Subject: Robot arms for our training workshops

Dear design office,

We run a region's vocational training centres and will tender for 300 table-top six-axis industrial robot arms a year. Trainees will use them to load machines and sort small parts, in dry indoor workshops at 5 to 40 °C.

Each arm must carry 3 kg with its wrist centre 615 mm from the base's upright axis, and return to a taught point within ±0.1 mm. The base must turn 150° each way, and every axis must reach 150°/s. If power fails, the arm must hold its load. Trainees make mistakes, so running the base past the end of its travel at full speed must not wreck the arm.

Our tables have M10 threads on a 148 mm square and two 6 mm pins, 104 mm apart and 76 mm ahead of the arm's axis. The base, sockets included, must stay within 200 mm of width and 200 mm behind that axis. Parked with its forearm level, the arm must fit under a 750 mm guard roof. Two people lift it into place, so 30 kg is the limit.

Grippers come under another lot, from any supplier. The arm therefore needs an ISO 9409-1-25-4-M4 tool face, and near the wrist air at 6 bar through 4 mm tube, 24 V at 1 A and two signals. No lead or hose may hang outside between the table and that point. The control cabinet is also a separate lot; it takes 220 V, and the arm is allowed 1,200 W.

Our technicians have hand tools only. Routine adjustment must be possible with the arm bolted down, and no lead may have to be cut to change a worn part.

The maker is a machine builder with a foundry at hand. Its milling machines take pieces up to about 350 mm long, and assembly is by hand.

## Design

**Reach and what it loads**

1. *Links.* The shoulder axis J2 stands 100 mm ahead of the base axis J1. The upper arm is 260 mm and the forearm 255 mm: 100 + 260 + 255 = 615 mm. The tool face lies 84 mm beyond the wrist centre. With J2 directly over J1, the links would have to add up to 615 mm, and J2's lever to the tool face would grow from 599 to 699 mm.

2. *Holding torque, arm stretched level.* At J2 the payload gives 3 × 9.81 × 0.599 = 17.6 N m. The links, estimated at 5.6, 2.6, 2.8 and 1.9 kg and centred about 0.12, 0.26, 0.37 and 0.53 m out, add 33 N m: 51 N m in all. At J3 the payload gives 10 N m and the links about 8. At J5, and at J4 with the wrist bent sideways, it is about 3 N m with the load centred on the tool face.

**Gears without play, motors beside the joints**

3. *Strain wave reducers on all six axes.* A planetary gearbox with 3 arc-minutes of play would let the wrist move 615 × tan 0.05° = 0.54 mm, more than twice the 0.2 mm that ±0.1 mm allows.

| Axis | Needs, N m | Motor rating × ratio, N m | Allowed, rated / peak, N m |
|---|---|---|---|
| J1 | no weight to hold | 1.27 × 100 = 127 | 40 / 82 |
| J2 | 51 | 127 | 67 / 157 |
| J3 | 18 | 0.64 × 100 = 64 | 24 / 54 |
| J4 | 3 | 0.32 × 80 = 26 | 7.8 / 23 |
| J5 | 3 | 0.16 × 80 = 13 | 7.8 / 23 |
| J6 | load off its axis | 0.16 × 50 = 8 | 5.4 / 18 |

   The motors exceed what the gears may carry, so the drives cap their current. With about 3.9 kg m² of estimated inertia at full reach, J1's 82 N m brings it to 180°/s in 0.15 s.

4. *1:1 toothed belts on J1 to J5.* A 400 W motor in line with J2 would reach at least 65 + 128 = 193 mm from the arm's middle. Beside the joint, under a cover, everything ends at 97 mm; the brakes that J2 and J3 still need, at an estimated 30 mm long, will take that to about 127 mm. On J1 and J4 the offset also frees the reducer's centre for cables. On J6 the 70 mm sealed reducer would overhang the wrist's 64 mm high front. Its motor sits in the wrist and drives a 50 mm gear set built into the nose.

5. *J1 sized by tilt.* When J2 gives its peak, an estimated 218 N m tips the turntable. The size 25 reducer's crossed rollers bear 258 N m. At the table, with the arm pointing over a corner, that is 218 / (0.148 × √2) = 1,040 N on one bolt, which is little for M10.

**Forks that let the cables through**

6. *J2, J3 and J5 are held on both sides.* The reducer sits in one cheek and a ball bearing on a hollow spigot in the other. A one-sided joint would carry the load, but its solid input shaft would leave no way through the axis, and the brief forbids cables outside. Here they pass through bores lined to 40, 30 and 16 mm.

7. *The far cheek is a separate support,* because the next link slides in sideways. Both seats in the moving link are bored in one clamping, and its bearing centres the support. Only then are the support and the link that it is bolted to drilled, reamed and dowelled together, so each pair stays a pair.

8. *Cables.* Each joint from J1 to J5 twists a free loop between two clamps. The worst is J1: 2.4 mm × 2.97 rad / 400 mm = 1.8% shear in a lead's skin. The harness is two looms that join on the upper arm. With those connectors and the air union open and one earth terminal off, the J4 belt comes out with nothing cut. Air and tool signals end on top of the forearm.

**Stopping a trainee's mistake**

9. *J1 stop.* At full reach and speed J1 brings about 19 J. Two 16 mm polyurethane discs on each side of a fixed stop would take 67° of the circle and the dog 9°, leaving at most ±142°. Instead the discs lie sunk in a track, below the dog, with a steel slider between them. Only the slider's 10° tooth stands in the dog's way, which gives ±170°.

10. *Other stops.* J2 lands on polyurethane pads, J3's pin on discs, and J5's sleeved pin on the ends of its groove. J4 and J6 have no hard stop.

11. *Power failure.* Every motor has a brake. On J2 it holds 1.3 × 100 = 130 N m against 51.

**Making 300 a year**

- Base, turntable, upper arm, elbow housing, forearm and the three supports: A356, sand cast, then milled. The base, turntable, upper arm and forearm are wider inside than their openings, so they need a sand core, which a steel die could not draw. As a rule, cast sides get 1.1° of draft and machined faces 2 mm of stock.
- The upper arm is about 370 mm long, beyond the mills' 350 mm. It is milled lying diagonally: turned by 25°, it spans just under 350 mm. The maker must confirm the 220 mm that this takes across.
- Base neck, wrist body, nose, seal cap, motor plates and bracket, hollow pulleys and the J4 cable tube: 6061, turned or milled. They carry fits and need no cored hollow.
- Tool flange and clamp ring: stainless 303, turned. Stop dog and slider: 42CrMo4, milled. J1 cable tube: acetal, turned.
- Covers: ABS, injection moulded, 2.5 mm wall, with 2° of draft on rims and screw pockets.
- Plates, straps, belt guard and pointer: laser-cut steel, the straps bent. Battery board: FR4.
- Bought: motors, reducers, belts, keyed pulleys, bearings, seals, buffers, connectors, battery and screws.

**Putting it together**

1. Screw the motors to their plates; bolt the reducers into their outer links.
2. Bolt the neck to the base, lay in the stop slider and discs, lower the turntable, and screw the reducer from below.
3. Fit the J1 motor and belt through the foot.
4. Slide in the upper arm, then the elbow; fit their motors and belts; bolt and dowel both supports.
5. Join the forearm to the elbow from inside; fit the J4 motor, belt and guard.
6. Build and grease the nose, screw it to the wrist, slide the wrist into the forearm, fit the J5 motor and belt, and dowel the forearm's support.
7. Lay the looms and shut each clamp with its joint at mid-range. Fit the panel, set belts and zero marks, and fit the covers.

For service, J1's belt is tightened from outside by four roof screws and a jack screw. The other belts lie under covers. Slack in the base lets the connector panel come out for a battery change.

**Against the brief**

- 3 kg at 615 mm: met on holding torque, J2 at 51 of 67 N m and J3 at 18 of 24. A load held 100 mm beyond the tool face adds 3 N m: J3 21, J5 6 of 7.8.
- ±0.1 mm: to be tested.
- Base ±150°: met, ±170°.
- 150°/s: met; the slowest axes do 3,000 rpm / 100 = 180°/s.
- Holds its load without power: missed. The motors' brakes hold it while the belts are whole, but on J1 to J5 they act through the belts. A broken J2 or J3 belt lets the arm fall. As trainees will reach under it, both joints must get a brake on the reducer's side of the belt, and deeper covers to house it, before release; it must close by itself when the belt breaks. Whether the J4 and J5 gears hold the wrist's 3 to 6 N m by friction without their belts, or need such brakes too, must be worked out. Still to be worked out are what senses the break, longer input shafts, as the present ones end at their pulleys, a seat for the brake over the running belt, and its feed, as the six motors with their brakes and the earth take all 6 × 6 + 1 = 37 pins of the power socket. The model doesn't have these two brakes or the deeper covers yet.
- Base overrun at full speed: not met yet; the discs should give about 9 mm at 4.5 kN. That takes the swing's 19 J, but not the motor's push of up to 82 × 9 / 54 = 14 J. Before release the discs must be sized for both, or the drive must cut out at the stop; a test must then prove it.
- Table pattern: met, holes on a 148 mm square, pins 104 mm apart and 76 mm ahead. Base room: met, 180 mm wide and 172 mm behind the axis over the sockets, of 200 each.
- 750 mm roof: met, 664 mm over the forearm's air fitting, before the user's plug.
- 30 kg: met on estimate. The links add up to 25.7 kg, before the two extra brakes; to be weighed.
- Tool face, air, 24 V and signals: met, four M4 on a 25 mm circle, 4 mm fittings for 10 bar, four pins for 3 A.
- Nothing hanging outside: met up to the forearm's sockets.
- 220 V, 1,200 W: the motors' ratings add up to 1,200 W; the draw with losses is to be tested. As those losses come on top, the arm's data sheet must make it a condition for the cabinet that its controller caps the arm's total draw, with brakes and tool, at 1,200 W, which may slow moves of several axes at once.
- 5 to 40 °C: to be tested.
- Adjustment while bolted down: met with hex keys, J1's belt from outside, the others with covers off. Changing the J1 belt, though, means lifting the arm off the table.
- No lead cut: met. To change the J4 gear, though, the wrist loom's plug housings must come off, as they don't pass its cable tube.

Other weak spots: J4 and J6 rely on software limits, and so does keeping the forearm off the base and upper arm; the cabinet's supplier must be bound to set them. J1's rollers have only 18% in hand over the estimated tilt, to be worked out again from weighed links. The twisting leads' life is to be tested.

design.py (build123d, millimetres) builds the pieces and their assembly, and ends with product, the parts list, where each made piece names the folder of its shop programs. Its other words: bodies: what moves as one, the first standing still; joins: how the copies of a body hold; joints: a tree, each at 0 in the pose drawn; couples: gears, screws, belts and cables; cables: drawn only; order: each copy with the way it comes from, and how far; show: about six seconds of the product at work; stands: false if it is held, hung or bolted down; mounted: what a wall, door or bench holds; yearly: how many are made in a year; spec: the ratings, loads, sizes and flows of such a product; drives: what moves each axis; tools: tool points with their payload; unit: two parts of one bought reducer or screw; tolerances: datums, sizes and fits that matter, by piece. Part 1 of 4:

FILE: design.py
"""Six-axis industrial robot arm for 3 kg at 615 mm. The arm points to -X; its belts lie on the -Y side, its harness on the +Y side."""

import math
from functools import cache
from itertools import accumulate
from types import SimpleNamespace as Sizes

from build123d import *


# ---------------------------------------------------------------- axes
SHOULDER_OFFSET, SHOULDER_HEIGHT, UPPER_ARM, FOREARM, HAND = 100, 347, 260, 255, 84
J2 = Vector(-SHOULDER_OFFSET, 0, SHOULDER_HEIGHT)
J3 = J2 + (0, 0, UPPER_ARM)
J5 = J3 - (FOREARM, 0, 0)
RANGE = {1: (-170, 170), 2: (-59, 161), 3: (-38, 152), 4: (-170, 170), 5: (-115, 115), 6: (-360, 360)}  # J2 counts forward, J3 and J5 upward
# Each range is that of the joint alone; the controller also keeps the forearm off the base and the upper arm
OVERRUN = 0.5  # degrees that a joint runs on past its range before it meets its buffer

# ---------------------------------------------------------------- shop sizes
DRAFT = math.tan(math.radians(1.1))  # sand castings
STOCK = 2  # on cast faces that are machined
LEAD_IN = 0.5
FIT = 0.02  # play of a spigot, taken off the shaft
MID_BAND = 0.01  # a motor's h7 spigot and the J6 circular spline's h6 rim are drawn that far under their size
TIGHT = 0.02  # grip on a pressed bearing ring, or on a dowel that stays in, taken off the bore
PIN_OVER = 0.01  # a pull dowel's m6 shank is drawn that far over its size, which is all its grip in an H7 hole
NIP = 0.15  # room under the seal cap, so that it grips the J6 bearing's split ring at the worst of their tolerances
RAW_GAP = 2.5  # between links that pass each other, where a face is left as cast
PITCH = {2: 0.4, 3: 0.5, 4: 0.7, 5: 0.8, 8: 1, 10: 1}  # M8 and M10 are fine threads
CLEAR = {2: 2.4, 3: 3.4, 4: 4.5, 5: 5.5}
HEAD = {2: (3.8, 1.5), 3: (5.5, 2.5), 4: (7, 3), 5: (8.5, 4)}  # ISO 4762: head and key
WASHER = {3: (3.2, 7, 0.5), 4: (4.3, 9, 0.8), 5: (5.3, 10, 1)}  # ISO 7089
SUNK_HEAD = 8.96  # ISO 10642 M4
BUTTON_HEAD = (7.6, 2.2)  # ISO 7380 M4
POINT = 0.5 / math.tan(math.radians(70))  # a drill's point for each mm of its diameter
EASE_TIP = 2.5  # radius of a corner rounder's tip

# ---------------------------------------------------------------- drives
HAT = {  # hat-type strain wave units: output flange, fixed ring, their bolt circles, the covers' bosses, the input shaft
    14: Sizes(outside=70, ring=50, length=28.5, flange=14, outer=(64, 8), inner=(44, 8), m=3, pilot=(36, 3), boss=(34, 2), shaft=8),
    17: Sizes(outside=80, ring=60, length=32.5, flange=19, outer=(74, 12), inner=(54, 16), m=3, pilot=(46, 4), boss=(44, 5), shaft=8),
    25: Sizes(outside=110, ring=85, length=37, flange=22, outer=(102, 12), inner=(77, 16), m=4, pilot=(66, 4), boss=(64, 5), shaft=14)}
HOLLOW = {25: Sizes(bore=29, end=38, circle=33.5, tube=(26.5, 23.5, 36), mouth=1), 14: Sizes(bore=14, end=25, circle=20, tube=(13.2, 12, 22), mouth=0.3)}  # tube: outside, bore, flange
HOLLOW_OUT, PULLEY_WEB, PULLEY_LIP = 18, 9.5, 2
TUBE_FLANGE, TUBE_TAIL, TUBE_GRIP = 3, 43, 0.06  # each cable tube is pressed into its link by its flange, and ends 13 past the pulley's screws
TUBE_GAP = 0.5  # between that flange and the reducer's pilot, so that the reducer seats on its bolt face alone
FLANGE_PLAY = 0.6  # round a reducer's flange in its link
FRAME = {  # servo motor frames
    60: Sizes(side=60, corner=7, flange=6, circle=70, m=4, spigot=(50, 3), shaft=(14, 30), cap=(48, 22)),
    40: Sizes(side=40, corner=6.5, flange=4, circle=46, m=3, spigot=(30, 2.5), shaft=(8, 25), cap=(31, 18))}
MOTOR = {400: (60, 128), 200: (60, 107), 100: (40, 95), 50: (40, 88)}  # watts: frame, length with brake and encoder
KEY, KEY_FROM = {14: (5, 9), 8: (3, 5.2)}, 7.5  # as the motors' makers key their shafts: width, and its top from the axis; where the keyway starts
PLUG = Sizes(wide=9, long=12, high=6, apart=10.5)
SHAFT_OUT = {14: 17, 17: 26, 25: 26}  # solid input shafts, past the fixed ring
BELT_PITCH, BELT_BACK, BELT_LAND, GROOVE, GROOVE_DEPTH, TOOTH_CORNER = 3, 0.8, 0.38, 2, 1.2, 0.3  # HTD 3M
BELT = {1: Sizes(teeth=48, span=49.5, wide=9), 2: Sizes(teeth=48, span=120, wide=9), 3: Sizes(teeth=40, span=147, wide=9),
        4: Sizes(teeth=32, span=49.5, wide=6), 5: Sizes(teeth=24, span=114, wide=6)}
PULLEY = {9: Sizes(hub=7.5, radius=14, flange=1.2, face=10.3, m=4), 6: Sizes(hub=6, radius=9.5, flange=1, face=7, m=3)}  # by the belt's width; the hub's length and radius
PULLEY_AT = {1: 7.5, 2: 7.5, 3: 7.5, 4: 8, 5: 11}  # from the motor's face to its pulley's hub
PLATE, SLIDE = 6, 1.5  # motor plates, and how far each slides either way to tighten its belt
BEARING = {2: (55, 72, 9), 3: (40, 52, 7), 5: (30, 42, 7)}  # each is wider than its reducer's pilot, so that both seats are bored in one clamping
COLLAR_STEP, END_PLAY = 1.5, 0.4  # the collar behind a support bearing's inner ring; the reducer locates the joint
BUSH = {2: Sizes(bore=40, wall=2, long=30, flange=52), 3: Sizes(bore=30, wall=2, long=26, flange=42), 5: Sizes(bore=16, wall=1, long=17, flange=24)}  # line the harness bores

# ---------------------------------------------------------------- stops; with 3 kg at full reach and speed J1 brings 19 J, J2 14 J and J3 4 J
BUFFER, BUFFER_GRIP = (16, 10), 0.3  # polyurethane discs, pressed into their pockets: two in a row give 9 mm at 4.5 kN on J1, one gives 2.5 mm at 3.5 kN on J3
J1_TRACK, TRACK_FLOOR, NECK_WALL, STOP_PLAY = 54.15, 182, 2.5, 0.3  # the arc in the neck in which the J1 stop slides between its buffers
TOOTH_RADII, TOOTH_HIGH, DOG_HALF, SLIDER_HALF = (56, 61.7), 8, 4.5, 16  # the teeth of dog and slider; half the angles of the dog's tooth and the slider's foot
DOG, DOG_SCREWS = Sizes(front=50, rear=65.5, half=34, thick=8), [(57.5, 27), (57.5, -27)]
STOP_PADS = {  # J2: polyurethane pads on the turntable, each leaning as the upper arm's flank does when it lands. Along the flank, across it, the holes from the middle, the seat's x, y, z, its lean, and how deep its threads go
    "front": Sizes(long=30, wide=30, holes=[(-8, 0), (8, 0)], at=(-59.6, -45, 278.5), lean=64, tapped=11.5, shore=95),  # gives about 5 mm under J2's 14 J and the 4 J that gravity adds
    "rear": Sizes(long=20, wide=40, holes=[(0, -10), (0, 10)], at=(-1, -41, 336.5), lean=24, tapped=9.5, shore=90)}  # gives 4 mm
STOP_PAD_THICK, STOP_PAD_SEAT = 10, 2.5
STOP_PIN, PIN_OUT, PIN_AT = {3: (10, 24), 5: (6, 14)}, {3: 10, 5: 6}, {3: (36, 90), 5: (27, 180)}  # hardened pins; radius and angle on the moving link
SLEEVE_WALL = 2  # polyurethane, on the J5 pin

# ---------------------------------------------------------------- base
FOOT, FOOT_HIGH, FOOT_CORNER, FOOT_BOLTS, FOOT_HOLE = 180, 17, 10, 148, 11
FOOT_DOWELS = [(-76, 52), (-76, -52)]
COLUMN, COLUMN_TOP, COLUMN_WALL = 82, 188, 6  # radius at the top
BOX_END, BOX_SIDE, BOX_EAVE, BOX_TOP, BOX_RIDGE = 143, 60, 133, 167, 46
FLAT, FLAT_FROM, FLAT_COVE, FLAT_HOLES = 78, 154, 6, [(x, 168) for x in (-25, 0, 25)]
NECK, NECK_TOP, NECK_FLANGE, NECK_SEAT, NECK_BOSS, NECK_UNDER, NECK_FLOOR = 130, 203, 150, 180, 128, 176, 192
NECK_BOLTS, NECK_DOWEL, NECK_PLAY, THROAT, THROAT_DEEP, PULLEY_ROOM = (140, 12), (-70, 0), 0.12, 65, 8, (28, 169.5)
J1_FACE, J1_FLOOR, J1_MOTOR_FACE = 184, 10, 140
J1_PLATE = Sizes(front=-30, rear=72.5, wide=74, rib=10, high=17)  # a channel, from the motor's axis; it hangs by its ribs under the roof of the rear box
J1_PLATE_HOLES = [(x, side * (J1_PLATE.wide - J1_PLATE.rib) / 2) for x in (44, 65) for side in (1, -1)]
ROOF_BOSS, ROOF_SPOT, ROOF_SUNK = 17, 20, 5  # under each of the plate's screws: the boss and its spot face; how deep the head lies in the roof
JACK_SCREW = (3, 30)  # draws the J1 motor back towards the rear wall
HATCH, HATCH_END, HATCH_SIDE, HATCH_LAP, HATCH_DEEP, HATCH_SHEET = 69, 127, 45, 11, 5, 2
HATCH_SCREWS = [(-74.5, 0), (0, 74.5), (0, -74.5), (120, 50.5), (120, -50.5)]
PANEL, PANEL_SHEET, PANEL_MID, WINDOW = (108, 122), 4, 69, (86, 102)
PANEL_SCREWS = [(y, z) for y in (-48, 48) for z in (24, 69, 114)]
SOCKETS, SOCKET, SOCKET_OUT = [(22, 86), (22, 38)], 34, 25
SOCKET_FLANGE, SOCKET_BACK, SOCKET_BOLTS = 3, (28, 8), 29  # they are fitted from inside, and stay on the harness when the panel comes off
SCREEN_RING, SOCKET_KEYS = (32, 5), {"power": 90, "signal": 210}  # clamps the leads' screens all round the back of the metal shell; the angle of each socket's key
AIR_INLET, BULKHEAD = (32, 113), 6
EARTH, NECK_EARTH, TERMINAL = (18, 62), (-22, 47), Sizes(ring=8, thick=0.8, long=12, barrel=3.4)
POSTS, POST_LONG, POST_STUD = [(-8, 55), (-8, -55)], 60, 8  # hang from the neck, and carry the harness clips
BOARD, BOARD_AT, BOARD_HOLES, BOARD_THICK, STANDOFF = (42, 48), (-20, 94), (34, 40), 1.6, 8
BATTERY, BATTERY_AT = (30, 26, 15), (-20, 45)

# ---------------------------------------------------------------- turntable and shoulder
TABLE_UNDER, TABLE_HALF, TABLE_SIDE, TABLE_KNEE, TABLE_TOP, TABLE_TAIL = 204, 66, 62, 265, 333, 326
TABLE_ROOF = (-21, 20)  # the flat of the top
TABLE_EDGE = 4  # radius of the lower edges, and of the front edge on the belt side
WALL, RIM, CHEEK_RIM, TRAY_FLOOR, MOTOR_FACE = 5, 5, 78, 72, 63
SHOULDER_LEAN = 33.5
SHOULDER_LOBES, SHOULDER_FLANKS = [(0, 59), (BELT[2].span, 52)], [110]
J2_FACE = 65
PLATE_HOLES = [(u, v) for u in (-13, 13) for v in (-36.5, 36.5)]
TABLE_WINDOW, TABLE_COVER, TABLE_COVER_MID = (88, 80), (120, 112, 16), 268
SUPPORT_FLOOR, SUPPORT_REACH = {2: 9, 3: 13, 5: 9}, 39
SHOULDER_PINS, SHOULDER_EARTH = [(-SUPPORT_REACH, 0), (20, 34)], (-8, 35)  # from the J2 motor's axis, along the belt and across it

# ---------------------------------------------------------------- upper arm, from J2
ARM_SIDE, ARM_FORK, ARM_INSIDE, CROTCH = TABLE_SIDE - RAW_GAP, 55, 46, 108
ARM_MOTOR = UPPER_ARM - BELT[3].span
ARM_LOBES, ARM_FLANKS = [(0, 59), (ARM_MOTOR + 2, 52), (UPPER_ARM, 50)], [145, 400]
SCOOP, SCOOP_BEVEL = Sizes(tip=(-51, 128), lean=40, radius=55), Sizes(tip=(-51.5, 124), lean=24, radius=75)  # room for the folded forearm, and the bevel round its rim
ARM_STEP, ARM_FOOT_SCREWS = 55, [(-38.5, 70), (-25.5, 61), (25.5, 61), (38.5, 70)]
ARM_BOLTS, ARM_DOWELS = [(x, z) for x in (-35, 35) for z in (97, 131)], [(-35, 114), (35, 116)]
J3_FACE, ARM_EARTH = 64, (33, 182)
ARM_WINDOW, ARM_BRIDGE, ARM_INLET = (26, 72, 128), 12, 20  # half its width, and its ends; in the support, the bridge across it for the lower saddle

# ---------------------------------------------------------------- elbow, from J3
ELBOW_FRONT, ELBOW_REAR, ELBOW_SIDE, ELBOW_TOP, ELBOW_UNDER, ELBOW_CORNERS = 55, 50, 46, 46, 78, (6, 12)
ELBOW_BOSS, ELBOW_BOSS_FACE, COLLAR, COLLAR_FACE = 44.5, 53.5, 43, 65
J4_FACE, ELBOW_INSIDE, ELBOW_LEDGE, ELBOW_COVER, BRACKET_LEG = 60, 47, 25, 30, 22
BRACKET_LEGS, BRACKET_ROWS, BRACKET_SUNK = (-27, 27), (-2.5, -11.5), 3.7
BRACKET_HOLES = [(y, z) for y in BRACKET_LEGS for z in BRACKET_ROWS]
ELBOW_COVER_SCREWS = [(y, z) for y in (-37.5, 37.5) for z in (-69.5, 37.5)]
ELBOW_LUG, ELBOW_PLUGS = (30, 56), [(-42, 31), (-42, -31)]  # under the collar: its width and depth; threads for a user's cable bracket, closed by screws
GUARD_POSTS, GUARD_LIFT, GUARD_SHEET, GUARD_HOLE, CLIP_POST, ELBOW_EARTH = [(0, 30), (28, -15)], 20, 2, 22, 40, (31, 10)

# ---------------------------------------------------------------- forearm, from J5
FORE_LOBES, FORE_FLANKS = [(0, 39), (131, 41)], [-780]
FORE_RIM, FORE_FORK, FORE_SLOT, FORE_NECK, FORE_END = 66, 40, 85, 39, FOREARM - COLLAR_FACE - 1
FORE_COVER_SCREWS = [(x, z) for x in (20, 128) for z in (-35, 35)]
J5_FACE, FORE_TRAY, J5_MOTOR_FACE, FORE_INSIDE = 55.5, 60.5, 47, 30
J5_PLATE_HOLES = [(u, v) for u in (-11, 11) for v in (-26, 26)]
FORE_BOLTS, FORE_DOWELS = [(x, s * z) for x, z in ((98, 29), (144, 26)) for s in (1, -1)], [(112, 30), (114, -30)]
TOOL_AIR, TOOL_SOCKET, PORT_FACE = (120, 20), (120, -22), 41
FORE_CLIP_SCREW, FORE_EARTH = (86, -3.5), (70, 26)
CHIN, CHIN_PLUGS = (60, 22), (-25, 25)  # the flat under the neck: its width and length; threads for a gauge, closed by screws
POINTER, POINTER_SCREWS = (28, 18, 4), (-9.5, 9.5)  # its notch meets the line on the elbow's lug when J4 is at zero

# ---------------------------------------------------------------- wrist, from J5; the nose's sizes count forward
WRIST_SIDE, WRIST_FRONT, WRIST_REAR, WRIST_CROWN, WRIST_ENDS, WRIST_EDGE = 39, 42, 40, 39, (32, 36), 1.5
WRIST_POCKET, WRIST_RECESS, J6_MOTOR_FACE, WRIST_COVER = (-21, 30, 21), 35.5, 29.5, (74, 66, 23)
WRIST_EARTH, WRIST_CLIP_SCREW, WRIST_PAD, WRIST_PAD_AT = (-17, 25.5), (12, 26.5), (24, 10.6), 30  # the pad is squeezed between motor and wall
NOSE, NOSE_FLANGE, NOSE_FLATS, NOSE_BOLTS, NOSE_END, NOSE_RINGS = 56, (70, 4), 59, (63.5, 4), 75.5, (54, 58)
CAP_END, CAP_BOLTS, SEAL = 81, (49, 6), (32, 42, 4)
CUP = Sizes(outside=50, wide=6, circle=(44, 6), pitch=35.6, deep=18.5, boss=23, bore=11, bolts=(17, 6), m=4, floor=3, seat=45)  # its circular spline is the pilot between wrist body and nose
OLDHAM = Sizes(hub=13, long=17.6, behind=4, collar=(15, 1), outside=21, slider=3, flange=2.5, tongue=(4, 1.4), play=0.2)  # the set's coupling: the wave generator floats on the keyed hub, and centres itself
ROLLER, ROLLER_AT, ROLLER_GRIP, CLAMP_RING, SEAL_LAND = (25, 41, 8), 66.5, 0.01, 29, 79.3
J6_SLEEVE, J6_SPACERS, J6_KEY = (8.2, 10), (3, 2.5), 14  # on the motor's shaft: behind, ahead of and in the coupling's hub
NOSE_O_RING, MOTOR_O_RING, CORD, CORD_ROOM = 54, 30, 1, (1.5, 0.8)  # close the J6 grease room, squeezed 20%
ISO_RIM, ISO_RECESS, ISO_BOLTS, ISO_PIN = 31.5, (16, 4), (25, 4), 4  # ISO 9409-1-25-4-M4

# ---------------------------------------------------------------- covers and small parts
COVER_WALL, COVER_LAND, COVER_SEAT, COVER_POCKET, COVER_INSET, MOULD_DRAFT = 2.5, 1.6, 3, 6.4, 6, math.tan(math.radians(2))
SHOULDER_COVER, ARM_COVER, FORE_COVER = (19, 8), (19, 13), (11, 4)  # depth, and how far the wall leans in
SHOULDER_CREASE, ARM_CREASE, FORE_SCALLOPS = [(178, -104, 166)], [(15, -47, 85)], [(97, 149, 125), (97, -149, 125)]
SADDLE, STRAP, STRIP, STRIP_FOOT, STRIP_SHEET = (33, 12), (BATTERY[0] + 0.4, BATTERY[2] + 0.2), 10, 10, 1
STRAP_TABS = (BATTERY[1] + 1, 7)  # between the two tabs at the battery's ends, and their length
SADDLES, PAD, PAD_PRESS = {2: [52], 3: [96, 212]}, 1.9, 0.2  # along the supports; 3 mm sponge tape as they squeeze it on the leads
CLIPS, CLIP = (13, 10, 13, 12, 8), Sizes(wide=14.4, band=12, wall=2.3, legs=1.8, screw=7.5, end=13.5, m=5)  # DIN 3016: two in the base, one each in the elbow, the forearm and the shoulder
WIRE_CLIP = (1.6, Sizes(wide=6.4, band=6.4, wall=0.8, legs=1.6, screw=3.8, end=7, m=3))  # nylon, on the earth wire in the wrist
BREAKS = {  # where the wrist's loom joins the base's, on the upper arm support. Power, encoder and tool have housings of their own, and J5 and J6 keys of their own: no plug enters another's socket
    "J5 power": Sizes(piece="J5 power connector", size=(10, 28, 11), contacts=8, key="A"), "J5 encoder": Sizes(piece="J5 encoder connector", size=(7, 22, 10), contacts=6, key="A"),
    "J6 power": Sizes(piece="J6 power connector", size=(10, 28, 11), contacts=8, key="B"), "J6 encoder": Sizes(piece="J6 encoder connector", size=(7, 22, 10), contacts=6, key="B"),
    "air": Sizes(piece="Air union", size=(10, 28, 10)), "tool signals": Sizes(piece="Tool connector", size=(6, 18, 10), contacts=4, key="A")}
BREAK_AT, BREAK_WIDE, BREAK_WAIST, KEY_SLOT = 156, sum(pair.size[0] for pair in BREAKS.values()), 9, (1.2, 0.8)
BREAK_STRAP = (BREAK_WIDE + 2.4, BREAK_WAIST)
MARK, EDGE_MARK = (1.5, 0.5), (1.2, 7)  # zero marks: width and depth; depth and length of those that are cut down an edge


# ================================================================ places
def drive_side(y):
    """A face that looks to -Y, with sizes in x and z. Each such side is a plane and the way out of the metal."""
    return Plane.XZ.offset(-y), Vector(0, -1, 0)


def cable_side(y):
    return Plane.XZ.offset(-y), Vector(0, 1, 0)


def top(z):
    return Plane.XY.offset(z), Vector(0, 0, 1)


def under(z):
    return Plane.XY.offset(z), Vector(0, 0, -1)


def front(x):
    return Plane.YZ.offset(x), Vector(-1, 0, 0)


def rear(x):
    return Plane.YZ.offset(x), Vector(1, 0, 0)


def leaning(x, y, z, lean):
    """A face of the turntable that looks up and is tipped forward by lean. It has the draft of the casting."""
    out = Vector(-math.sin(math.radians(lean)), DRAFT, math.cos(math.radians(lean))).normalized()
    return Plane((x, y, z), (out.Z, 0, -out.X), out), out


def on(side, points, lift=0):
    """Places on a side, with their Z out of the metal."""
    plane, out = side
    return [Plane(plane.from_local_coords(p) + out * lift, plane.x_dir, out).location for p in points]


def polar(radius, angle, centre=(0, 0)):
    return centre[0] + radius * math.cos(math.radians(angle)), centre[1] + radius * math.sin(math.radians(angle))


def ring(pattern, centre=(0, 0), start=None):
    d, count = pattern
    return [polar(d / 2, (180 / count if start is None else start) + 360 * k / count, centre) for k in range(count)]


def corners(wide, high, centre=(0, 0)):
    return [(centre[0] + u * wide / 2, centre[1] + v * high / 2) for u in (-1, 1) for v in (-1, 1)]


def shifted(points, centre, angle=0):
    return [polar(v, angle + 90, polar(u, angle, centre)) for u, v in points]


J2_XZ = (J2.X, J2.Z)
J2_MOTOR = polar(BELT[2].span, -SHOULDER_LEAN, J2_XZ)
SHOULDER = Pos(*J2_XZ) * Rot(0, 0, -SHOULDER_LEAN)  # from a cheek's own sizes to the turntable's x and z
UPRIGHT = Rot(0, 0, 90)
SHOULDER_SCREWS = [(u, s * (r - COVER_INSET)) for u, r in SHOULDER_LOBES for s in (1, -1)]
ARM_SCREWS = [(u, s * (r - COVER_INSET)) for u, r in ARM_LOBES[1:] for s in (1, -1)]
SHOULDER_BOLTS = shifted(corners(2 * SUPPORT_REACH, 26), J2_MOTOR, -SHOULDER_LEAN)
SHOULDER_DOWELS = shifted(SHOULDER_PINS, J2_MOTOR, -SHOULDER_LEAN)
ROOF_SCREWS, JACK_AT = shifted(J1_PLATE_HOLES, (BELT[1].span, 0)), (0, J1_MOTOR_FACE + PLATE / 2)
TABLE_COVER_SCREWS = corners(TABLE_COVER[0] - 14, TABLE_COVER[1] - 14)
WRIST_COVER_SCREWS = corners(WRIST_COVER[0] - 17, WRIST_COVER[1] - 17)
PAD_SEAT = {name: leaning(*pad.at, pad.lean) for name, pad in STOP_PADS.items()}


# ================================================================ outlines
def lobes(circles, flanks, grow=0):
    """Round lobes (x, radius) in a row, joined by tangent arcs: a positive flank radius is a waist, a negative one a belly."""
    arcs = []
    for (x0, r0), (x1, r1), flank in zip(circles, circles[1:], flanks):
        a, b, span = abs(flank + r0), abs(flank + r1), x1 - x0
        along = (a * a - b * b + span * span) / (2 * span)
        centre = Vector(x0 + along, math.copysign(math.sqrt(a * a - along * along), flank))
        ends = [Vector(x, 0) + (centre - Vector(x, 0)).normalized() * math.copysign(r + grow, flank) for x, r in ((x0, r0), (x1, r1))]
        arcs.append((ends[0], centre + ((ends[0] + ends[1]) / 2 - centre).normalized() * abs(flank - grow), ends[1]))
    joints = [(a[2], Vector(x, 0) + ((a[2] + b[0]) / 2 - Vector(x, 0)).normalized() * (r + grow), b[0]) for a, b, (x, r) in zip(arcs, arcs[1:], circles[1:])]
    flip = lambda p: Vector(p.X, -p.Y)
    with BuildSketch() as outline:
        with BuildLine():
            for arc in arcs + joints:
                ThreePointArc(*arc)
                ThreePointArc(*map(flip, arc))
            ThreePointArc(arcs[0][0], (circles[0][0] - circles[0][1] - grow, 0), flip(arcs[0][0]))
            ThreePointArc(arcs[-1][2], (circles[-1][0] + circles[-1][1] + grow, 0), flip(arcs[-1][2]))
        make_face()
    return outline.face()


def rounded(points, radius, grow=0):
    """A polygon, counter-clockwise, with its sides moved out by grow and its corners rounded (one radius, or one for each)."""
    radii = radius if isinstance(radius, (list, tuple)) else [radius] * len(points)
    points, bends = [Vector(p) for p in points], []
    for a, b, c, r in zip(points[-1:] + points, points, points[1:] + points[:1], radii):
        u, v = (b - a).normalized(), (c - b).normalized()
        turn = math.atan2(u.cross(v).Z, u.dot(v))
        out = Vector(u.Y + v.Y, -u.X - v.X).normalized()
        b, r = b + out * (grow / math.cos(turn / 2)), r + grow * math.copysign(1, turn)
        reach = r * abs(math.tan(turn / 2))
        bends.append((b - u * reach, b - out * math.copysign(r / math.cos(turn / 2) - r, turn), b + v * reach))
    with BuildSketch() as outline:
        with BuildLine():
            for bend, after in zip(bends, bends[1:] + bends[:1]):
                ThreePointArc(*bend)
                Line(bend[2], after[0])
        make_face()
    return outline.face()


def box(x0, x1, y0, y1, radius, grow=0):
    return rounded([(x0, y0), (x1, y0), (x1, y1), (x0, y1)], radius, grow)


def centred(wide, high, radius, grow=0, centre=(0, 0)):
    return box(centre[0] - wide / 2, centre[0] + wide / 2, centre[1] - high / 2, centre[1] + high / 2, radius, grow)


def disc(radius, centre=(0, 0)):
    return Pos(*centre) * Face(Wire.make_circle(radius))


def combined(faces, less=(), within=None, cutter=0):
    """Outlines joined, with others taken away; cutter rounds the corners that are left for a mill."""
    with BuildSketch() as outline:
        for face in faces:
            add(face)
        for face in less:
            add(face, mode=Mode.SUBTRACT)
        if within:
            add(within, mode=Mode.INTERSECT)
    face = outline.face()
    return Face(face.outer_wire().offset_2d(-cutter).offset_2d(cutter)) if cutter else face


def slot(wide, long, centre, angle=0):
    with BuildSketch() as outline:
        with Locations(centre):
            SlotOverall(long, wide, rotation=angle)
    return outline.face()


def tray(outline, screws):
    """The hollow of a cheek: a rim with a boss at each cover screw."""
    return combined([outline], [disc(4.5, p) for p in screws], cutter=5.5)


def arc_slot(radius, wide, start, end, centre=(0, 0)):
    with BuildSketch() as outline:
        SlotArc(Edge.make_three_point_arc(*[polar(radius, a, centre) for a in (start, (start + end) / 2, end)]), wide)
    return outline.face()


def sector(radii, middle, half):
    inner, outer = [[polar(r, middle + k * half) for k in (-1, 0, 1)] for r in radii]
    with BuildSketch() as outline:
        with BuildLine():
            ThreePointArc(*outer)
            Line(outer[2], inner[2])
            ThreePointArc(*inner[::-1])
            Line(inner[0], outer[0])
        make_face()
    return outline.face()


def subtended(chord, radius):
    return 2 * math.degrees(math.asin(chord / 2 / radius))


def pin_travel(joint, beyond=0):
    """The angles between which a stop pin's centre runs, seen on the support; beyond: that far on from there."""
    radius, angle = PIN_AT[joint]
    more = OVERRUN + subtended(beyond, radius)
    return angle - RANGE[joint][1] - more, angle - RANGE[joint][0] + more


J3_BUFFERS = [polar(PIN_AT[3][0], a, (0, UPPER_ARM)) for a in pin_travel(3, (STOP_PIN[3][0] + BUFFER[0]) / 2)]
BUFFER_STEP = subtended(BUFFER[0] - BUFFER_GRIP, J1_TRACK)
J1_BUFFERS = [180 + way * (SLIDER_HALF + k * BUFFER_STEP) for way in (-1, 1) for k in (1.5, 0.5)]


def shoulder_outline(grow=0):
    return lobes(SHOULDER_LOBES, SHOULDER_FLANKS, grow)


def arm_outline(grow=0):
    return UPRIGHT * lobes(ARM_LOBES, ARM_FLANKS, grow)


def arm_cheek_outline(grow=0):
    return UPRIGHT * lobes(ARM_LOBES[1:], ARM_FLANKS[1:], grow)


def fore_outline(grow=0):
    return lobes(FORE_LOBES, FORE_FLANKS, grow)


def plate_outline(grow=0):
    return rounded([(31, -29), (31, 29), (19.5, 41), (-19.5, 41), (-31, 29), (-31, -29), (-19.5, -41), (19.5, -41)], 5, grow)


def drafted(side, outline, start, end, parting, grow=0, draft=DRAFT):
    """A prism from one level of a side to another. outline(grow) is its section at the parting, from which it narrows both ways."""
    levels = sorted({start, end} | ({parting} if min(start, end) < parting < max(start, end) else set()))
    return Solid.make_loft([(side(h)[0] * outline(grow - draft * abs(h - parting))).outer_wire() for h in levels], ruled=True)


def softened(solid, side, radius):
    """The solid with the edges of its face on that side rounded."""
    plane = side[0]
    return solid.fillet(radius, [e for e in solid.edges() if all(abs(plane.to_local_coords(e @ t).Z) < 1e-4 for t in (0, 0.5, 1))])


def turned(profile):
    """A solid about Z from its (radius, z) outline."""
    return Solid.revolve(Face(Wire.make_polygon([(r, 0, z) for r, z in profile])), 360, Axis.Z)


# ================================================================ machined features, cut into the part that is being built
def faced(side, region=None, high=STOCK + 4):
    """A flat: all that stands above the side, within a region if one is given."""
    extrude(side[0] * (region or centred(900, 900, 10)), amount=high, dir=side[1], mode=Mode.SUBTRACT)


def pocket(side, outlines, depth):
    extrude([side[0] * o for o in outlines], amount=depth, dir=-side[1], mode=Mode.SUBTRACT)


def profiled(side, outline, depth):
    """Takes off what lies outside an outline."""
    extrude(side[0] * combined([centred(900, 900, 10)], [outline]), amount=depth, dir=-side[1], mode=Mode.SUBTRACT)


def holes(side, points, profile):
    add([place * turned([(0, 0), *profile]) for place in on(side, points)], mode=Mode.SUBTRACT)


def bored(side, centre, d, depth):
    """A round recess with room to spare."""
    holes(side, [centre], [(d / 2, 0), (d / 2, -depth), (0, -depth)])


def spot_faced(side, points, d):
    """Flats on cast bosses, by a flat drill."""
    holes(raised(side, STOCK + 1), points, [(d / 2, 0), (d / 2, -STOCK - 1), (0, -STOCK - 1)])


def grooved(side, centre, bore):
    """The groove of an O-ring in a face."""
    wide, deep = CORD_ROOM
    add(on(side, [centre])[0] * turned([(bore / 2, 0), (bore / 2 + wide, 0), (bore / 2 + wide, -deep), (bore / 2, -deep)]), mode=Mode.SUBTRACT)


def across_edge(side, points):
    """The plane square to a straight edge at its end, with X to the edge's left and Y out of the side; and the way back to its start."""
    start, end = (side[0].from_local_coords(p) for p in points)
    return Plane(end, (start - end).cross(side[1]), end - start), start - end


def eased(side, points, r):
    """Rounds a straight edge that has the air on its left. The cutter leaves its own shape where it stops."""
    plane, back = across_edge(side, points)
    sliver = plane * combined([Face(Wire.make_polygon([(-r, -r), (EASE_TIP, -r), (EASE_TIP, 1), (-r, 1)]))], [disc(r, (-r, -r))])
    extrude(sliver, amount=back.length, dir=back, mode=Mode.SUBTRACT)
    revolve(sliver, Axis(plane.from_local_coords((EASE_TIP, 0)), side[1]), mode=Mode.SUBTRACT)


def coved(side, points, r):
    """The run-out of a flat, by a ball mill."""
    plane, back = across_edge(side, points)
    extrude(plane * disc(r, (0, r)), amount=back.length, dir=back, mode=Mode.SUBTRACT)


def seat(side, centre, d, depth):
    """A fine-bored seat with a lead-in."""
    holes(side, [centre], [(d / 2 + LEAD_IN, 0), (d / 2, -LEAD_IN), (d / 2, -depth), (0, -depth)])


def raised(side, high):
    return side[0].offset(side[0].z_dir.dot(side[1]) * high), side[1]


def spigot(side, centre, d, high, collar):
    """A round stub with a lead-in, which stands high above a flat; collar is the diameter and height of its shoulder."""
    for across, level in ((collar[0], 0), (d, collar[1])):
        faced(raised(side, level), combined([centred(900, 900, 10)], [disc(across / 2, centre)]), high + 4)
    holes(raised(side, high), [centre], [(d / 2 - LEAD_IN, 0), (d / 2, -LEAD_IN), (d / 2 + 1, -LEAD_IN), (d / 2 + 1, 5), (0, 5)])


def drilled(side, points, d, depth):
    holes(side, points, [(d / 2, 0), (d / 2, -depth), (0, -depth - POINT * d)])


def counterbored(side, points, m, sunk, depth):
    r, head = CLEAR[m] / 2, (HEAD[m][0] + 0.5) / 2
    holes(side, points, [(head, 0), (head, -sunk), (r, -sunk), (r, -depth), (0, -depth - POINT * CLEAR[m])])


def countersunk(side, points, depth):
    r = CLEAR[4] / 2
    holes(side, points, [(SUNK_HEAD / 2, 0), (r, r - SUNK_HEAD / 2), (r, -depth), (0, -depth - POINT * CLEAR[4])])


def tapped(side, points, m, grip):
    """Threads for screws that go in by grip: the tap goes two pitches further, the drill four."""
    pitch, core = PITCH[m], m - PITCH[m]
    holes(side, points, [(m / 2, 0), (m / 2, -grip - 2 * pitch), (core / 2, -grip - 2 * pitch), (core / 2, -grip - 4 * pitch), (0, -grip - 4 * pitch - POINT * core)])


def reamed(side, points, d, depth):
    """H7 dowel holes with a lead-in."""
    holes(side, points, [(d / 2 + 0.3, 0), (d / 2, -0.3), (d / 2, -depth), (d / 2 - 0.1, -depth), (d / 2 - 0.1, -depth - 1), (0, -depth - 1 - POINT * (d - 0.2))])


def pinned(side, points, d, depth, lead_in=0):
    """H7 dowel holes that are drilled and reamed through a support and into its link in one go, at assembly. Until then the support has pilot holes, and the link none."""
    r = d / 2
    mouth = [(r + lead_in, 0), (r, -lead_in)] if lead_in else [(r, 0)]
    holes(side, points, [*mouth, (r, -depth), (d / 2 - 0.1, -depth), (d / 2 - 0.1, -depth - 1), (0, -depth - 1 - POINT * (d - 0.2))])


def zero_mark(side, centre, long, angle, depth=MARK[1]):
    pocket(raised(side, 1), [slot(MARK[0], long, centre, angle)], 1 + depth)


def edge_mark(side, centre, radius, angle):
    """A line down the outside of a lobe or boss, cut from its face in the clamping that also cuts its seat."""
    zero_mark(side, polar(radius - EDGE_MARK[0] + 2, angle, centre), 4, angle, EDGE_MARK[1])


def stop_seat(side, joint):
    """The bore of a stop pin, with a hole behind it that lets the air out and a drift in."""
    (d, long), at = STOP_PIN[joint], [polar(*PIN_AT[joint])]
    reamed(side, at, d - TIGHT, long - PIN_OUT[joint])
    drilled(side, at, 4, long + 5)


def tube_seat(side, size):
    """Behind a hollow reducer's pilot: the bore that grips the cable tube's flange, and the way on for the leads."""
    _, bore, flange = HOLLOW[size].tube
    seat(raised(side, -HAT[size].pilot[1] - TUBE_GAP), (0, 0), flange - TUBE_GRIP, TUBE_FLANGE)
    bored(side, (0, 0), bore + 6, 11)


def o_ring_seat(side, bore):
    bored(side, (0, 0), bore + 2 * CORD_ROOM[0], CORD_ROOM[1])


def output_seat(side, way, mouth, floor, size, centre=(0, 0), deep=10):
    """Where a link takes a reducer's output flange: recess, pilot and bolt ring. way: the sign of the way out along the axis."""
    unit = HAT[size]
    bored(side(mouth), centre, unit.outside + FLANGE_PLAY, way * (mouth - floor))
    seat(side(floor), centre, unit.pilot[0], deep)
    tapped(side(floor), ring(unit.outer, centre), unit.m, 2 * unit.m)


def ring_seat(side, mouth, depth, size, centre=(0, 0), wall=14):
    """Where a link takes a reducer's fixed ring: pilot, passage for the pulley, and holes for the bolts."""
    unit = HAT[size]
    seat(side(mouth), centre, unit.ring, depth)
    bored(side(mouth), centre, unit.boss[0] + 2, depth + wall)
    drilled(side(mouth), ring(unit.inner, centre), CLEAR[unit.m], depth + wall)


# ================================================================ base
def hatch_outline(grow=0):
    return combined([disc(HATCH + grow), box(0, HATCH_END, -HATCH_SIDE, HATCH_SIDE, 6, grow)])


def box_section(inset):
    """The rear box across, with the draft of its sides."""
    side, eave = BOX_SIDE - inset, BOX_EAVE - 0.2 * inset
    low, lean = (FOOT_HIGH if inset else -STOCK), DRAFT * BOX_EAVE / 2
    half = [(side + lean, low), (side - lean, eave), (BOX_RIDGE - 0.65 * inset, BOX_TOP - inset)]
    with BuildSketch() as section:
        Polygon(*half, *[(-y, z) for y, z in half[::-1]], align=None)
        fillet(section.vertices().group_by(Axis.Y)[-1], 3)
    return section.face()


@cache
def base_outside():
    high = COLUMN_TOP + STOCK
    with BuildPart() as body:
        extrude(rear(0)[0] * box_section(0), amount=BOX_END + 10, dir=(1, 0, 0))
        add(drafted(top, lambda g: box(-20, BOX_END + STOCK, -80, 80, 10, g), -STOCK, high, -STOCK, DRAFT * BOX_TOP), mode=Mode.INTERSECT)
        add(softened(drafted(top, lambda g: centred(FOOT, FOOT, FOOT_CORNER, g), -STOCK, FOOT_HIGH, -STOCK), top(FOOT_HIGH), 2))
        add(drafted(top, disc, -STOCK, high, -STOCK, COLUMN + DRAFT * (COLUMN_TOP - 20)))
    return body.part


@cache
def base_room():
    """The inside."""
    wide = COLUMN - COLUMN_WALL
    with BuildPart() as room:
        add(turned([(0, FOOT_HIGH), (wide + 3, FOOT_HIGH), (wide - 2.5, 138), (THROAT + 3, 160), (THROAT, NECK_SEAT - 2), (THROAT - 6, COLUMN_TOP + STOCK), (45, COLUMN_TOP + STOCK), (43, COLUMN_TOP + 30), (0, COLUMN_TOP + 30)]))
        extrude(rear(20)[0] * box_section(COLUMN_WALL), amount=BOX_END - 27, dir=(1, 0, 0))
        add(drafted(top, lambda g: disc(PULLEY_ROOM[0] + g, (BELT[1].span, 0)), BOX_EAVE, PULLEY_ROOM[1], PULLEY_ROOM[1]))
        add(drafted(top, lambda g: hatch_outline(g), -30, FOOT_HIGH + 1, -STOCK))
        low = J1_MOTOR_FACE + J1_PLATE.high - STOCK
        add([drafted(top, lambda g: disc(ROOF_BOSS / 2 + g, p), low, BOX_TOP - 1, low, 0, -0.05) for p in ROOF_SCREWS], mode=Mode.SUBTRACT)
    return room.part


def make_base():
    ribs, head = J1_MOTOR_FACE + J1_PLATE.high, WASHER[4][1] + 0.7
    with BuildPart() as base:
        add(base_outside())
        add(base_room(), mode=Mode.SUBTRACT)
        faced(under(0))
        pocket(under(0), [hatch_outline(HATCH_LAP)], HATCH_DEEP)
        tapped(under(HATCH_DEEP), HATCH_SCREWS, 4, 6)
        drilled(under(0), corners(FOOT_BOLTS, FOOT_BOLTS), FOOT_HOLE, FOOT_HIGH + 1)
        reamed(under(0), FOOT_DOWELS, 6, 10)
        spot_faced(under(ribs), ROOF_SCREWS, ROOF_SPOT)
        faced(top(COLUMN_TOP))
        seat(top(COLUMN_TOP), (0, 0), NECK_FLANGE, COLUMN_TOP - NECK_SEAT)
        bored(top(NECK_SEAT), (0, 0), 2 * THROAT + 1, THROAT_DEEP)
        tapped(top(NECK_SEAT), ring(NECK_BOLTS), 4, 8.5)
        reamed(top(NECK_SEAT), [NECK_DOWEL], 4 - TIGHT, 6)
        pocket(top(BOX_TOP), [slot(head, head + 2 * SLIDE, p) for p in ROOF_SCREWS], ROOF_SUNK)
        pocket(top(BOX_TOP - ROOF_SUNK), [slot(CLEAR[4], CLEAR[4] + 2 * SLIDE, p) for p in ROOF_SCREWS], BOX_TOP - ROOF_SUNK - ribs + 0.5)  # the J1 motor slides here to tighten its belt
        faced(rear(BOX_END), high=8)
        pocket(rear(BOX_END), [centred(*WINDOW, 6, centre=(0, PANEL_MID))], 8)
        tapped(rear(BOX_END), PANEL_SCREWS, 4, 7)
        drilled(rear(BOX_END), [JACK_AT], CLEAR[JACK_SCREW[0]], 8)
        for side in (drive_side(-FLAT), cable_side(FLAT)):  # flats for a transport bracket
            faced(side, box(-50, 50, FLAT_FROM, COLUMN_TOP + 15, 11))
            coved(side, [(-40, FLAT_FROM), (40, FLAT_FROM)], FLAT_COVE)
            tapped(side, FLAT_HOLES, 5, 6)
    return base.part


NECK_PROFILE = [(HAT[25].boss[0] / 2 + 1, NECK_UNDER), (NECK_BOSS / 2 - 1, NECK_UNDER), (NECK_BOSS / 2, NECK_UNDER + 1), (NECK_BOSS / 2, NECK_SEAT),
                ((NECK_FLANGE - NECK_PLAY) / 2 - LEAD_IN, NECK_SEAT), ((NECK_FLANGE - NECK_PLAY) / 2, NECK_SEAT + LEAD_IN), ((NECK_FLANGE - NECK_PLAY) / 2, COLUMN_TOP), (NECK / 2, COLUMN_TOP),
                (NECK / 2, NECK_TOP - LEAD_IN), (NECK / 2 - LEAD_IN, NECK_TOP), (NECK / 2 - NECK_WALL, NECK_TOP), (NECK / 2 - NECK_WALL, NECK_FLOOR),
                (HAT[25].ring / 2 + LEAD_IN, NECK_FLOOR), (HAT[25].ring / 2, NECK_FLOOR - LEAD_IN), (HAT[25].ring / 2, J1_FACE), (HAT[25].boss[0] / 2 + 1, J1_FACE)]


def make_base_neck():
    with BuildPart() as neck:
        add(turned(NECK_PROFILE))
        drilled(top(J1_FACE), ring(HAT[25].inner), CLEAR[4], J1_FACE - NECK_UNDER + 1)
        counterbored(top(COLUMN_TOP), ring(NECK_BOLTS), 4, 4.4, COLUMN_TOP - NECK_SEAT + 1)
        pocket(top(NECK_FLOOR), [arc_slot(J1_TRACK, BUFFER[0] - BUFFER_GRIP, min(J1_BUFFERS), max(J1_BUFFERS))], NECK_FLOOR - TRACK_FLOOR)
        tapped(under(NECK_UNDER), [NECK_EARTH], 4, 8.5)
        tapped(under(NECK_UNDER), POSTS, 5, POST_STUD)
        pocket(under(NECK_SEAT), [slot(4 + FIT, 5.5, NECK_DOWEL)], 5)
        zero_mark(front(-NECK / 2), (0, 197), 10, 90)
    return neck.part


def slider_outline():
    half = (BUFFER[0] - BUFFER_GRIP) / 2 - STOP_PLAY
    return sector((J1_TRACK - half, J1_TRACK + half), 180, SLIDER_HALF)


SLIDER_TOP = TABLE_UNDER - 0.5


def make_j1_stop_slider():
    with BuildPart() as slider:  # the dog pushes it into its buffers, and the turntable keeps it down
        extrude(top(TRACK_FLOOR)[0] * slider_outline(), amount=SLIDER_TOP - TRACK_FLOOR, dir=(0, 0, 1))
        profiled(top(SLIDER_TOP), sector((TOOTH_RADII[0], NECK / 2), 180, 180 - RANGE[1][1] - OVERRUN - DOG_HALF), SLIDER_TOP - NECK_FLOOR)
    return slider.part


def dog_outline():
    return combined([box(DOG.front, DOG.rear, -DOG.half, DOG.half, [6, 1, 1, 6])], [disc(TOOTH_RADII[0] - 0.5)])


def make_j1_stop_dog():
    low = TABLE_UNDER - TOOTH_HIGH
    with BuildPart() as dog:  # lies flush in the turntable, whose pocket takes the blow
        extrude(top(low)[0] * dog_outline(), amount=TOOTH_HIGH + DOG.thick, dir=(0, 0, 1))
        profiled(under(low), sector(TOOTH_RADII, 0, DOG_HALF), TOOTH_HIGH)
        counterbored(under(TABLE_UNDER), DOG_SCREWS, 5, 5.2, DOG.thick + 1)
    return dog.part


def make_bottom_plate():
    with BuildPart() as plate:
        extrude(hatch_outline(HATCH_LAP - 0.5), amount=HATCH_SHEET, dir=(0, 0, 1))
        with Locations(*HATCH_SCREWS):
            Hole(CLEAR[4] / 2)
    return plate.part


def strap_holes(size, centre, angle):
    return shifted([(s * (size[0] / 2 + STRIP_SHEET + STRIP_FOOT - 4), 0) for s in (1, -1)], centre, angle)


SOCKET_SCREWS = [p for centre in SOCKETS for p in corners(SOCKET_BOLTS, SOCKET_BOLTS, centre)]
BOARD_SCREWS, STRAP_SCREWS = corners(*BOARD_HOLES, BOARD_AT), strap_holes(STRAP, BATTERY_AT, 90)


def make_connector_panel():
    with BuildPart() as panel:
        extrude(centred(*PANEL, 5, centre=(0, PANEL_MID)), amount=PANEL_SHEET, dir=(0, 0, 1))
        with Locations(*PANEL_SCREWS):
            Hole(CLEAR[4] / 2)
        with Locations(*SOCKETS):
            Hole(SOCKET / 2 + 0.25)
        tapped(top(PANEL_SHEET), SOCKET_SCREWS + BOARD_SCREWS + STRAP_SCREWS, 3, PANEL_SHEET + 0.5)
        tapped(top(PANEL_SHEET), [EARTH], 4, PANEL_SHEET + 0.5)
        tapped(top(PANEL_SHEET), [AIR_INLET], 10, PANEL_SHEET + 0.5)
    return panel.part


# ================================================================ turntable
def table_outline(grow=0, under_by=STOCK + 2.5, rear_by=STOCK + 2.5):
    low, end = TABLE_UNDER - under_by, TABLE_HALF + rear_by
    return rounded([(-TABLE_HALF, low), (end, low), (end, TABLE_TAIL), (TABLE_ROOF[1], TABLE_TOP), (TABLE_ROOF[0], TABLE_TOP), (-TABLE_HALF, TABLE_KNEE)], [10, 12, 12, 60, 44, 12], grow)


def motor_window(centre, angle, grow=0):
    return Pos(*centre) * Rot(0, 0, angle) * centred(FRAME[60].side + 2 * SLIDE + 2, FRAME[60].side + 3, 6, grow)


def harness_window(grow=0):
    return Pos(*J2_MOTOR) * Rot(0, 0, -SHOULDER_LEAN) * box(-30, 30, -41, 27, 12, grow)


@cache
def turntable_outside():
    parting, lean = -TABLE_SIDE, DRAFT * TABLE_SIDE
    with BuildPart() as body:
        add(softened(drafted(cable_side, table_outline, parting, TABLE_SIDE + STOCK, parting, lean), cable_side(TABLE_SIDE + STOCK), 5))
        add(drafted(cable_side, lambda g: SHOULDER * shoulder_outline(g), parting, -CHEEK_RIM - STOCK, parting, 0.3))
        for pad in STOP_PADS.values():
            x, y, z = pad.at
            boss = lambda g: Pos(x, z) * Rot(0, 0, pad.lean) * box(-pad.long / 2 - 2, pad.long / 2 + 2, -16, 0, 2, g)
            add(drafted(cable_side, boss, parting, y + pad.wide / 2 + 3, parting, DRAFT * (y - parting)))
    return body.part


@cache
def turntable_room():
    """The inside, with its ways out through both sides."""
    parting, floor = -TABLE_SIDE, J1_FACE + HAT[25].length + J1_FLOOR
    with BuildPart() as room:
        inside = drafted(cable_side, lambda g: table_outline(g, -2, -5), 8 - TABLE_SIDE, TABLE_SIDE - 10, parting, DRAFT * TABLE_SIDE - WALL)
        add(softened(softened(inside, drive_side(8 - TABLE_SIDE), 3), cable_side(TABLE_SIDE - 10), 3))
        extrude(top(floor)[0] * centred(200, 200, 10), amount=40, dir=(0, 0, -1), mode=Mode.SUBTRACT)
        extrude(PAD_SEAT["front"][0] * centred(STOP_PADS["front"].long + 4, STOP_PADS["front"].wide + 6, 4), amount=-WALL - 6, mode=Mode.SUBTRACT)  # metal under the pad, and for its threads
        add(drafted(cable_side, lambda g: motor_window(J2_MOTOR, -SHOULDER_LEAN, g), -CHEEK_RIM - 25, -40, parting, -STOCK))
        add(drafted(cable_side, harness_window, 40, TABLE_SIDE + 25, parting, 0))
    return room.part

def make_turntable():
    face, unit = J1_FACE + HAT[25].length, HAT[25]
    screws = shifted(SHOULDER_SCREWS, J2_XZ, -SHOULDER_LEAN)
    with BuildPart() as table:
        add(turntable_outside())
        add(turntable_room(), mode=Mode.SUBTRACT)
        faced(cable_side(TABLE_SIDE))  # seat of the shoulder support
        pocket(cable_side(TABLE_SIDE), [harness_window()], 11)
        tapped(cable_side(TABLE_SIDE), SHOULDER_BOLTS, 5, 7)
        pinned(cable_side(TABLE_SIDE), SHOULDER_DOWELS, 5, 6.5)
        seat(cable_side(-TABLE_SIDE), J2_XZ, HAT[25].ring, J2_FACE - TABLE_SIDE)
        faced(drive_side(-CHEEK_RIM))  # belt side
        pocket(drive_side(-CHEEK_RIM), [SHOULDER * tray(shoulder_outline(-RIM), SHOULDER_SCREWS)], CHEEK_RIM - TRAY_FLOOR)
        pocket(drive_side(-CHEEK_RIM), [Pos(*J2_MOTOR) * Rot(0, 0, -SHOULDER_LEAN) * plate_outline(SLIDE)], CHEEK_RIM - MOTOR_FACE)
        pocket(drive_side(-MOTOR_FACE), [motor_window(J2_MOTOR, -SHOULDER_LEAN)], 10)
        bored(drive_side(-TRAY_FLOOR), J2_XZ, HAT[25].boss[0] + 2, 8)
        drilled(drive_side(-TRAY_FLOOR), ring(HAT[25].inner, J2_XZ), CLEAR[4], 8)
        tapped(drive_side(-MOTOR_FACE), shifted(PLATE_HOLES, J2_MOTOR, -SHOULDER_LEAN), 4, 9.5)
        eased(drive_side(-TABLE_SIDE), [(-TABLE_HALF - DRAFT * TABLE_SIDE, z) for z in (TABLE_UNDER - 10, TABLE_KNEE - 2)], TABLE_EDGE)
        tapped(drive_side(-CHEEK_RIM), screws, 3, 5)
        faced(under(TABLE_UNDER), high=8)  # on the J1 reducer
        output_seat(under, -1, TABLE_UNDER, face, 25, deep=unit.pilot[1] + TUBE_GAP)
        tube_seat(under(face), 25)
        pocket(under(TABLE_UNDER), [box(DOG.front, TABLE_HALF + 12, -DOG.half, DOG.half, 5.4, 0.1)], DOG.thick)
        tapped(under(TABLE_UNDER + DOG.thick), DOG_SCREWS, 5, 7.5)
        for s in (1, -1):
            eased(under(TABLE_UNDER), [(s * x, s * TABLE_SIDE) for x in (TABLE_HALF + 15, -TABLE_HALF - 15)], TABLE_EDGE)
        faced(rear(TABLE_HALF), high=8)  # service opening
        pocket(rear(TABLE_HALF), [centred(*TABLE_WINDOW, 11, centre=(0, TABLE_COVER_MID + 4))], 12)
        tapped(rear(TABLE_HALF), shifted(TABLE_COVER_SCREWS, (0, TABLE_COVER_MID)), 3, 5)
        zero_mark(front(-TABLE_HALF), (0, 212), 12, 90)
        zero_mark(front(J2.X - SHOULDER_LOBES[0][1]), (-(TABLE_SIDE + CHEEK_RIM) / 2, J2.Z), 12, 0)
        for name, pad in STOP_PADS.items():
            tapped(PAD_SEAT[name], pad.holes, 4, pad.tapped)
    return table.part


def support_hollow(outline, floor, rim):
    """The cast hollow of a support, which is then milled to its tray."""
    return softened(drafted(cable_side, outline, floor + STOCK, rim + STOCK + 1, rim + STOCK + 1, -13, 0.1), cable_side(floor + STOCK), 3)


TRAY = {2: TABLE_SIDE + SUPPORT_FLOOR[2], 3: ARM_FORK + SUPPORT_FLOOR[3], 5: FORE_FORK + SUPPORT_FLOOR[5]}


def support_casting(outline, inner, rim, joint, centre, gap):
    d, _, wide = BEARING[joint]
    with BuildPart() as blank:
        add(drafted(cable_side, outline, inner - STOCK, rim + STOCK, inner - STOCK, 0.4))
        add(drafted(cable_side, lambda g: disc(d / 2 + g, centre), inner - gap - wide - STOCK, inner, inner, COLLAR_STEP + STOCK, 0.05))
        add(support_hollow(outline, TRAY[joint], rim), mode=Mode.SUBTRACT)
    return blank.part


def support_cuts(outline, screws, inner, rim, joint, centre, gap):
    """What all three supports have: the spigot inside, rim and tray outside, and the harness bore.
    A support floats on its loose screws until its bearing has centred it; it is then tightened, and only then are its dowel holes drilled and reamed through both pieces."""
    (d, _, wide), bush, floor = BEARING[joint], BUSH[joint], TRAY[joint]
    spigot(drive_side(inner), centre, d - FIT, gap + wide, (d + 2 * COLLAR_STEP, gap - END_PLAY))
    faced(cable_side(rim))
    pocket(cable_side(rim), [tray(outline(-RIM), screws)], rim - floor)
    bored(cable_side(floor), centre, bush.flange + 0.5, bush.wall)
    seat(cable_side(floor - bush.wall), centre, bush.bore + 2 * bush.wall, SUPPORT_FLOOR[joint] + gap + wide)
    tapped(cable_side(rim), screws, 3, 5)


SHOULDER_SADDLE_SCREWS = [p for u in SADDLES[2] for p in strap_holes(SADDLE, polar(u, -SHOULDER_LEAN, J2_XZ), 90 - SHOULDER_LEAN)]
ARM_SADDLE_SCREWS = [p for z in SADDLES[3] for p in strap_holes(SADDLE, (0, z), 0)] + strap_holes(BREAK_STRAP, (0, BREAK_AT), 0)


@cache
def shoulder_support_casting():
    return support_casting(lambda g: SHOULDER * shoulder_outline(g), TABLE_SIDE, CHEEK_RIM, 2, J2_XZ, TABLE_SIDE - ARM_SIDE)


def make_shoulder_support():
    floor, through = cable_side(TRAY[2]), SUPPORT_FLOOR[2] + 1
    with BuildPart() as support:
        add(shoulder_support_casting())
        support_cuts(lambda g: SHOULDER * shoulder_outline(g), shifted(SHOULDER_SCREWS, J2_XZ, -SHOULDER_LEAN), TABLE_SIDE, CHEEK_RIM, 2, J2_XZ, TABLE_SIDE - ARM_SIDE)
        pinned(floor, SHOULDER_DOWELS, 5, through, 0.3)
        pocket(floor, [harness_window()], through)
        drilled(floor, SHOULDER_BOLTS, CLEAR[5], through)
        tapped(floor, SHOULDER_SADDLE_SCREWS, 3, 5)
        tapped(floor, shifted([SHOULDER_EARTH], J2_MOTOR, -SHOULDER_LEAN), 4, through)
        tapped(floor, [polar(SUPPORT_REACH, -SHOULDER_LEAN, J2_MOTOR)], CLIP.m, through)
    return support.part


# ================================================================ upper arm
def scoop_side(level=0, scoop=SCOOP):
    """The plane square to the scoop's axis, which leans back from the front face into the fork."""
    way = Vector(math.sin(math.radians(scoop.lean)), 0, math.cos(math.radians(scoop.lean)))
    return Plane(Vector(scoop.tip[0], 0, scoop.tip[1]) - way * level, (-way.Z, 0, way.X), -way), -way


def arm_window(grow=0):
    half, low, high = ARM_WINDOW
    return box(-half, half, low, high, 12, grow)


def crotch(grow):
    return disc(CROTCH - grow, (0, UPPER_ARM))


@cache
def upper_arm_outside():
    parting, lean = -ARM_FORK, DRAFT * ARM_FORK
    with BuildPart() as body:
        add(drafted(cable_side, arm_outline, -ARM_SIDE, ARM_SIDE + STOCK, parting, lean))
        add(Solid.make_loft([(cable_side(y)[0] * crotch(DRAFT * (parting - y))).outer_wire() for y in (parting, ARM_SIDE + 5)], ruled=True), mode=Mode.SUBTRACT)
        add(drafted(cable_side, arm_cheek_outline, -CHEEK_RIM - STOCK, -ARM_SIDE, parting, lean - 0.5))
        add(softened(drafted(cable_side, lambda g: box(-30, 30, 150, 212, 16, g), -CHEEK_RIM - 3, -MOTOR_FACE - STOCK, -CHEEK_RIM - 3, 0, 0.1), cable_side(-MOTOR_FACE - STOCK), 3), mode=Mode.SUBTRACT)
    return body.part


@cache
def upper_arm_room():
    """The inside, with its ways out at the hub and at the motor."""
    parting, lean, floor = -ARM_FORK, DRAFT * ARM_FORK, HAT[25].length - J2_FACE
    with BuildPart() as room:
        add(drafted(cable_side, arm_outline, 1 - ARM_FORK, ARM_INSIDE, parting, lean - WALL))
        extrude(cable_side(-60)[0] * crotch(-6.5), amount=120, dir=(0, 1, 0), mode=Mode.SUBTRACT)
        extrude(scoop_side(20)[0] * box(-4.5, 60, -60, 60, 1), amount=80, dir=-scoop_side()[1], mode=Mode.SUBTRACT)
        extrude(cable_side(floor + 14)[0] * disc(60.5), amount=60, dir=(0, -1, 0), mode=Mode.SUBTRACT)
        add(drafted(cable_side, disc, -ARM_SIDE - 25, floor - STOCK, parting, HAT[25].outside / 2 - STOCK))
        add(drafted(cable_side, disc, floor - 5, 0, parting, HAT[25].pilot[0] / 2 - 3))
        add(drafted(cable_side, disc, 0, ARM_SIDE + 25, parting, BEARING[2][1] / 2 - 2.5))
        add(drafted(cable_side, lambda g: motor_window((0, ARM_MOTOR), 90, g), -CHEEK_RIM - 25, -40, parting, -STOCK))
        add(drafted(cable_side, arm_window, 30, ARM_SIDE + 25, parting, 0))
    return room.part
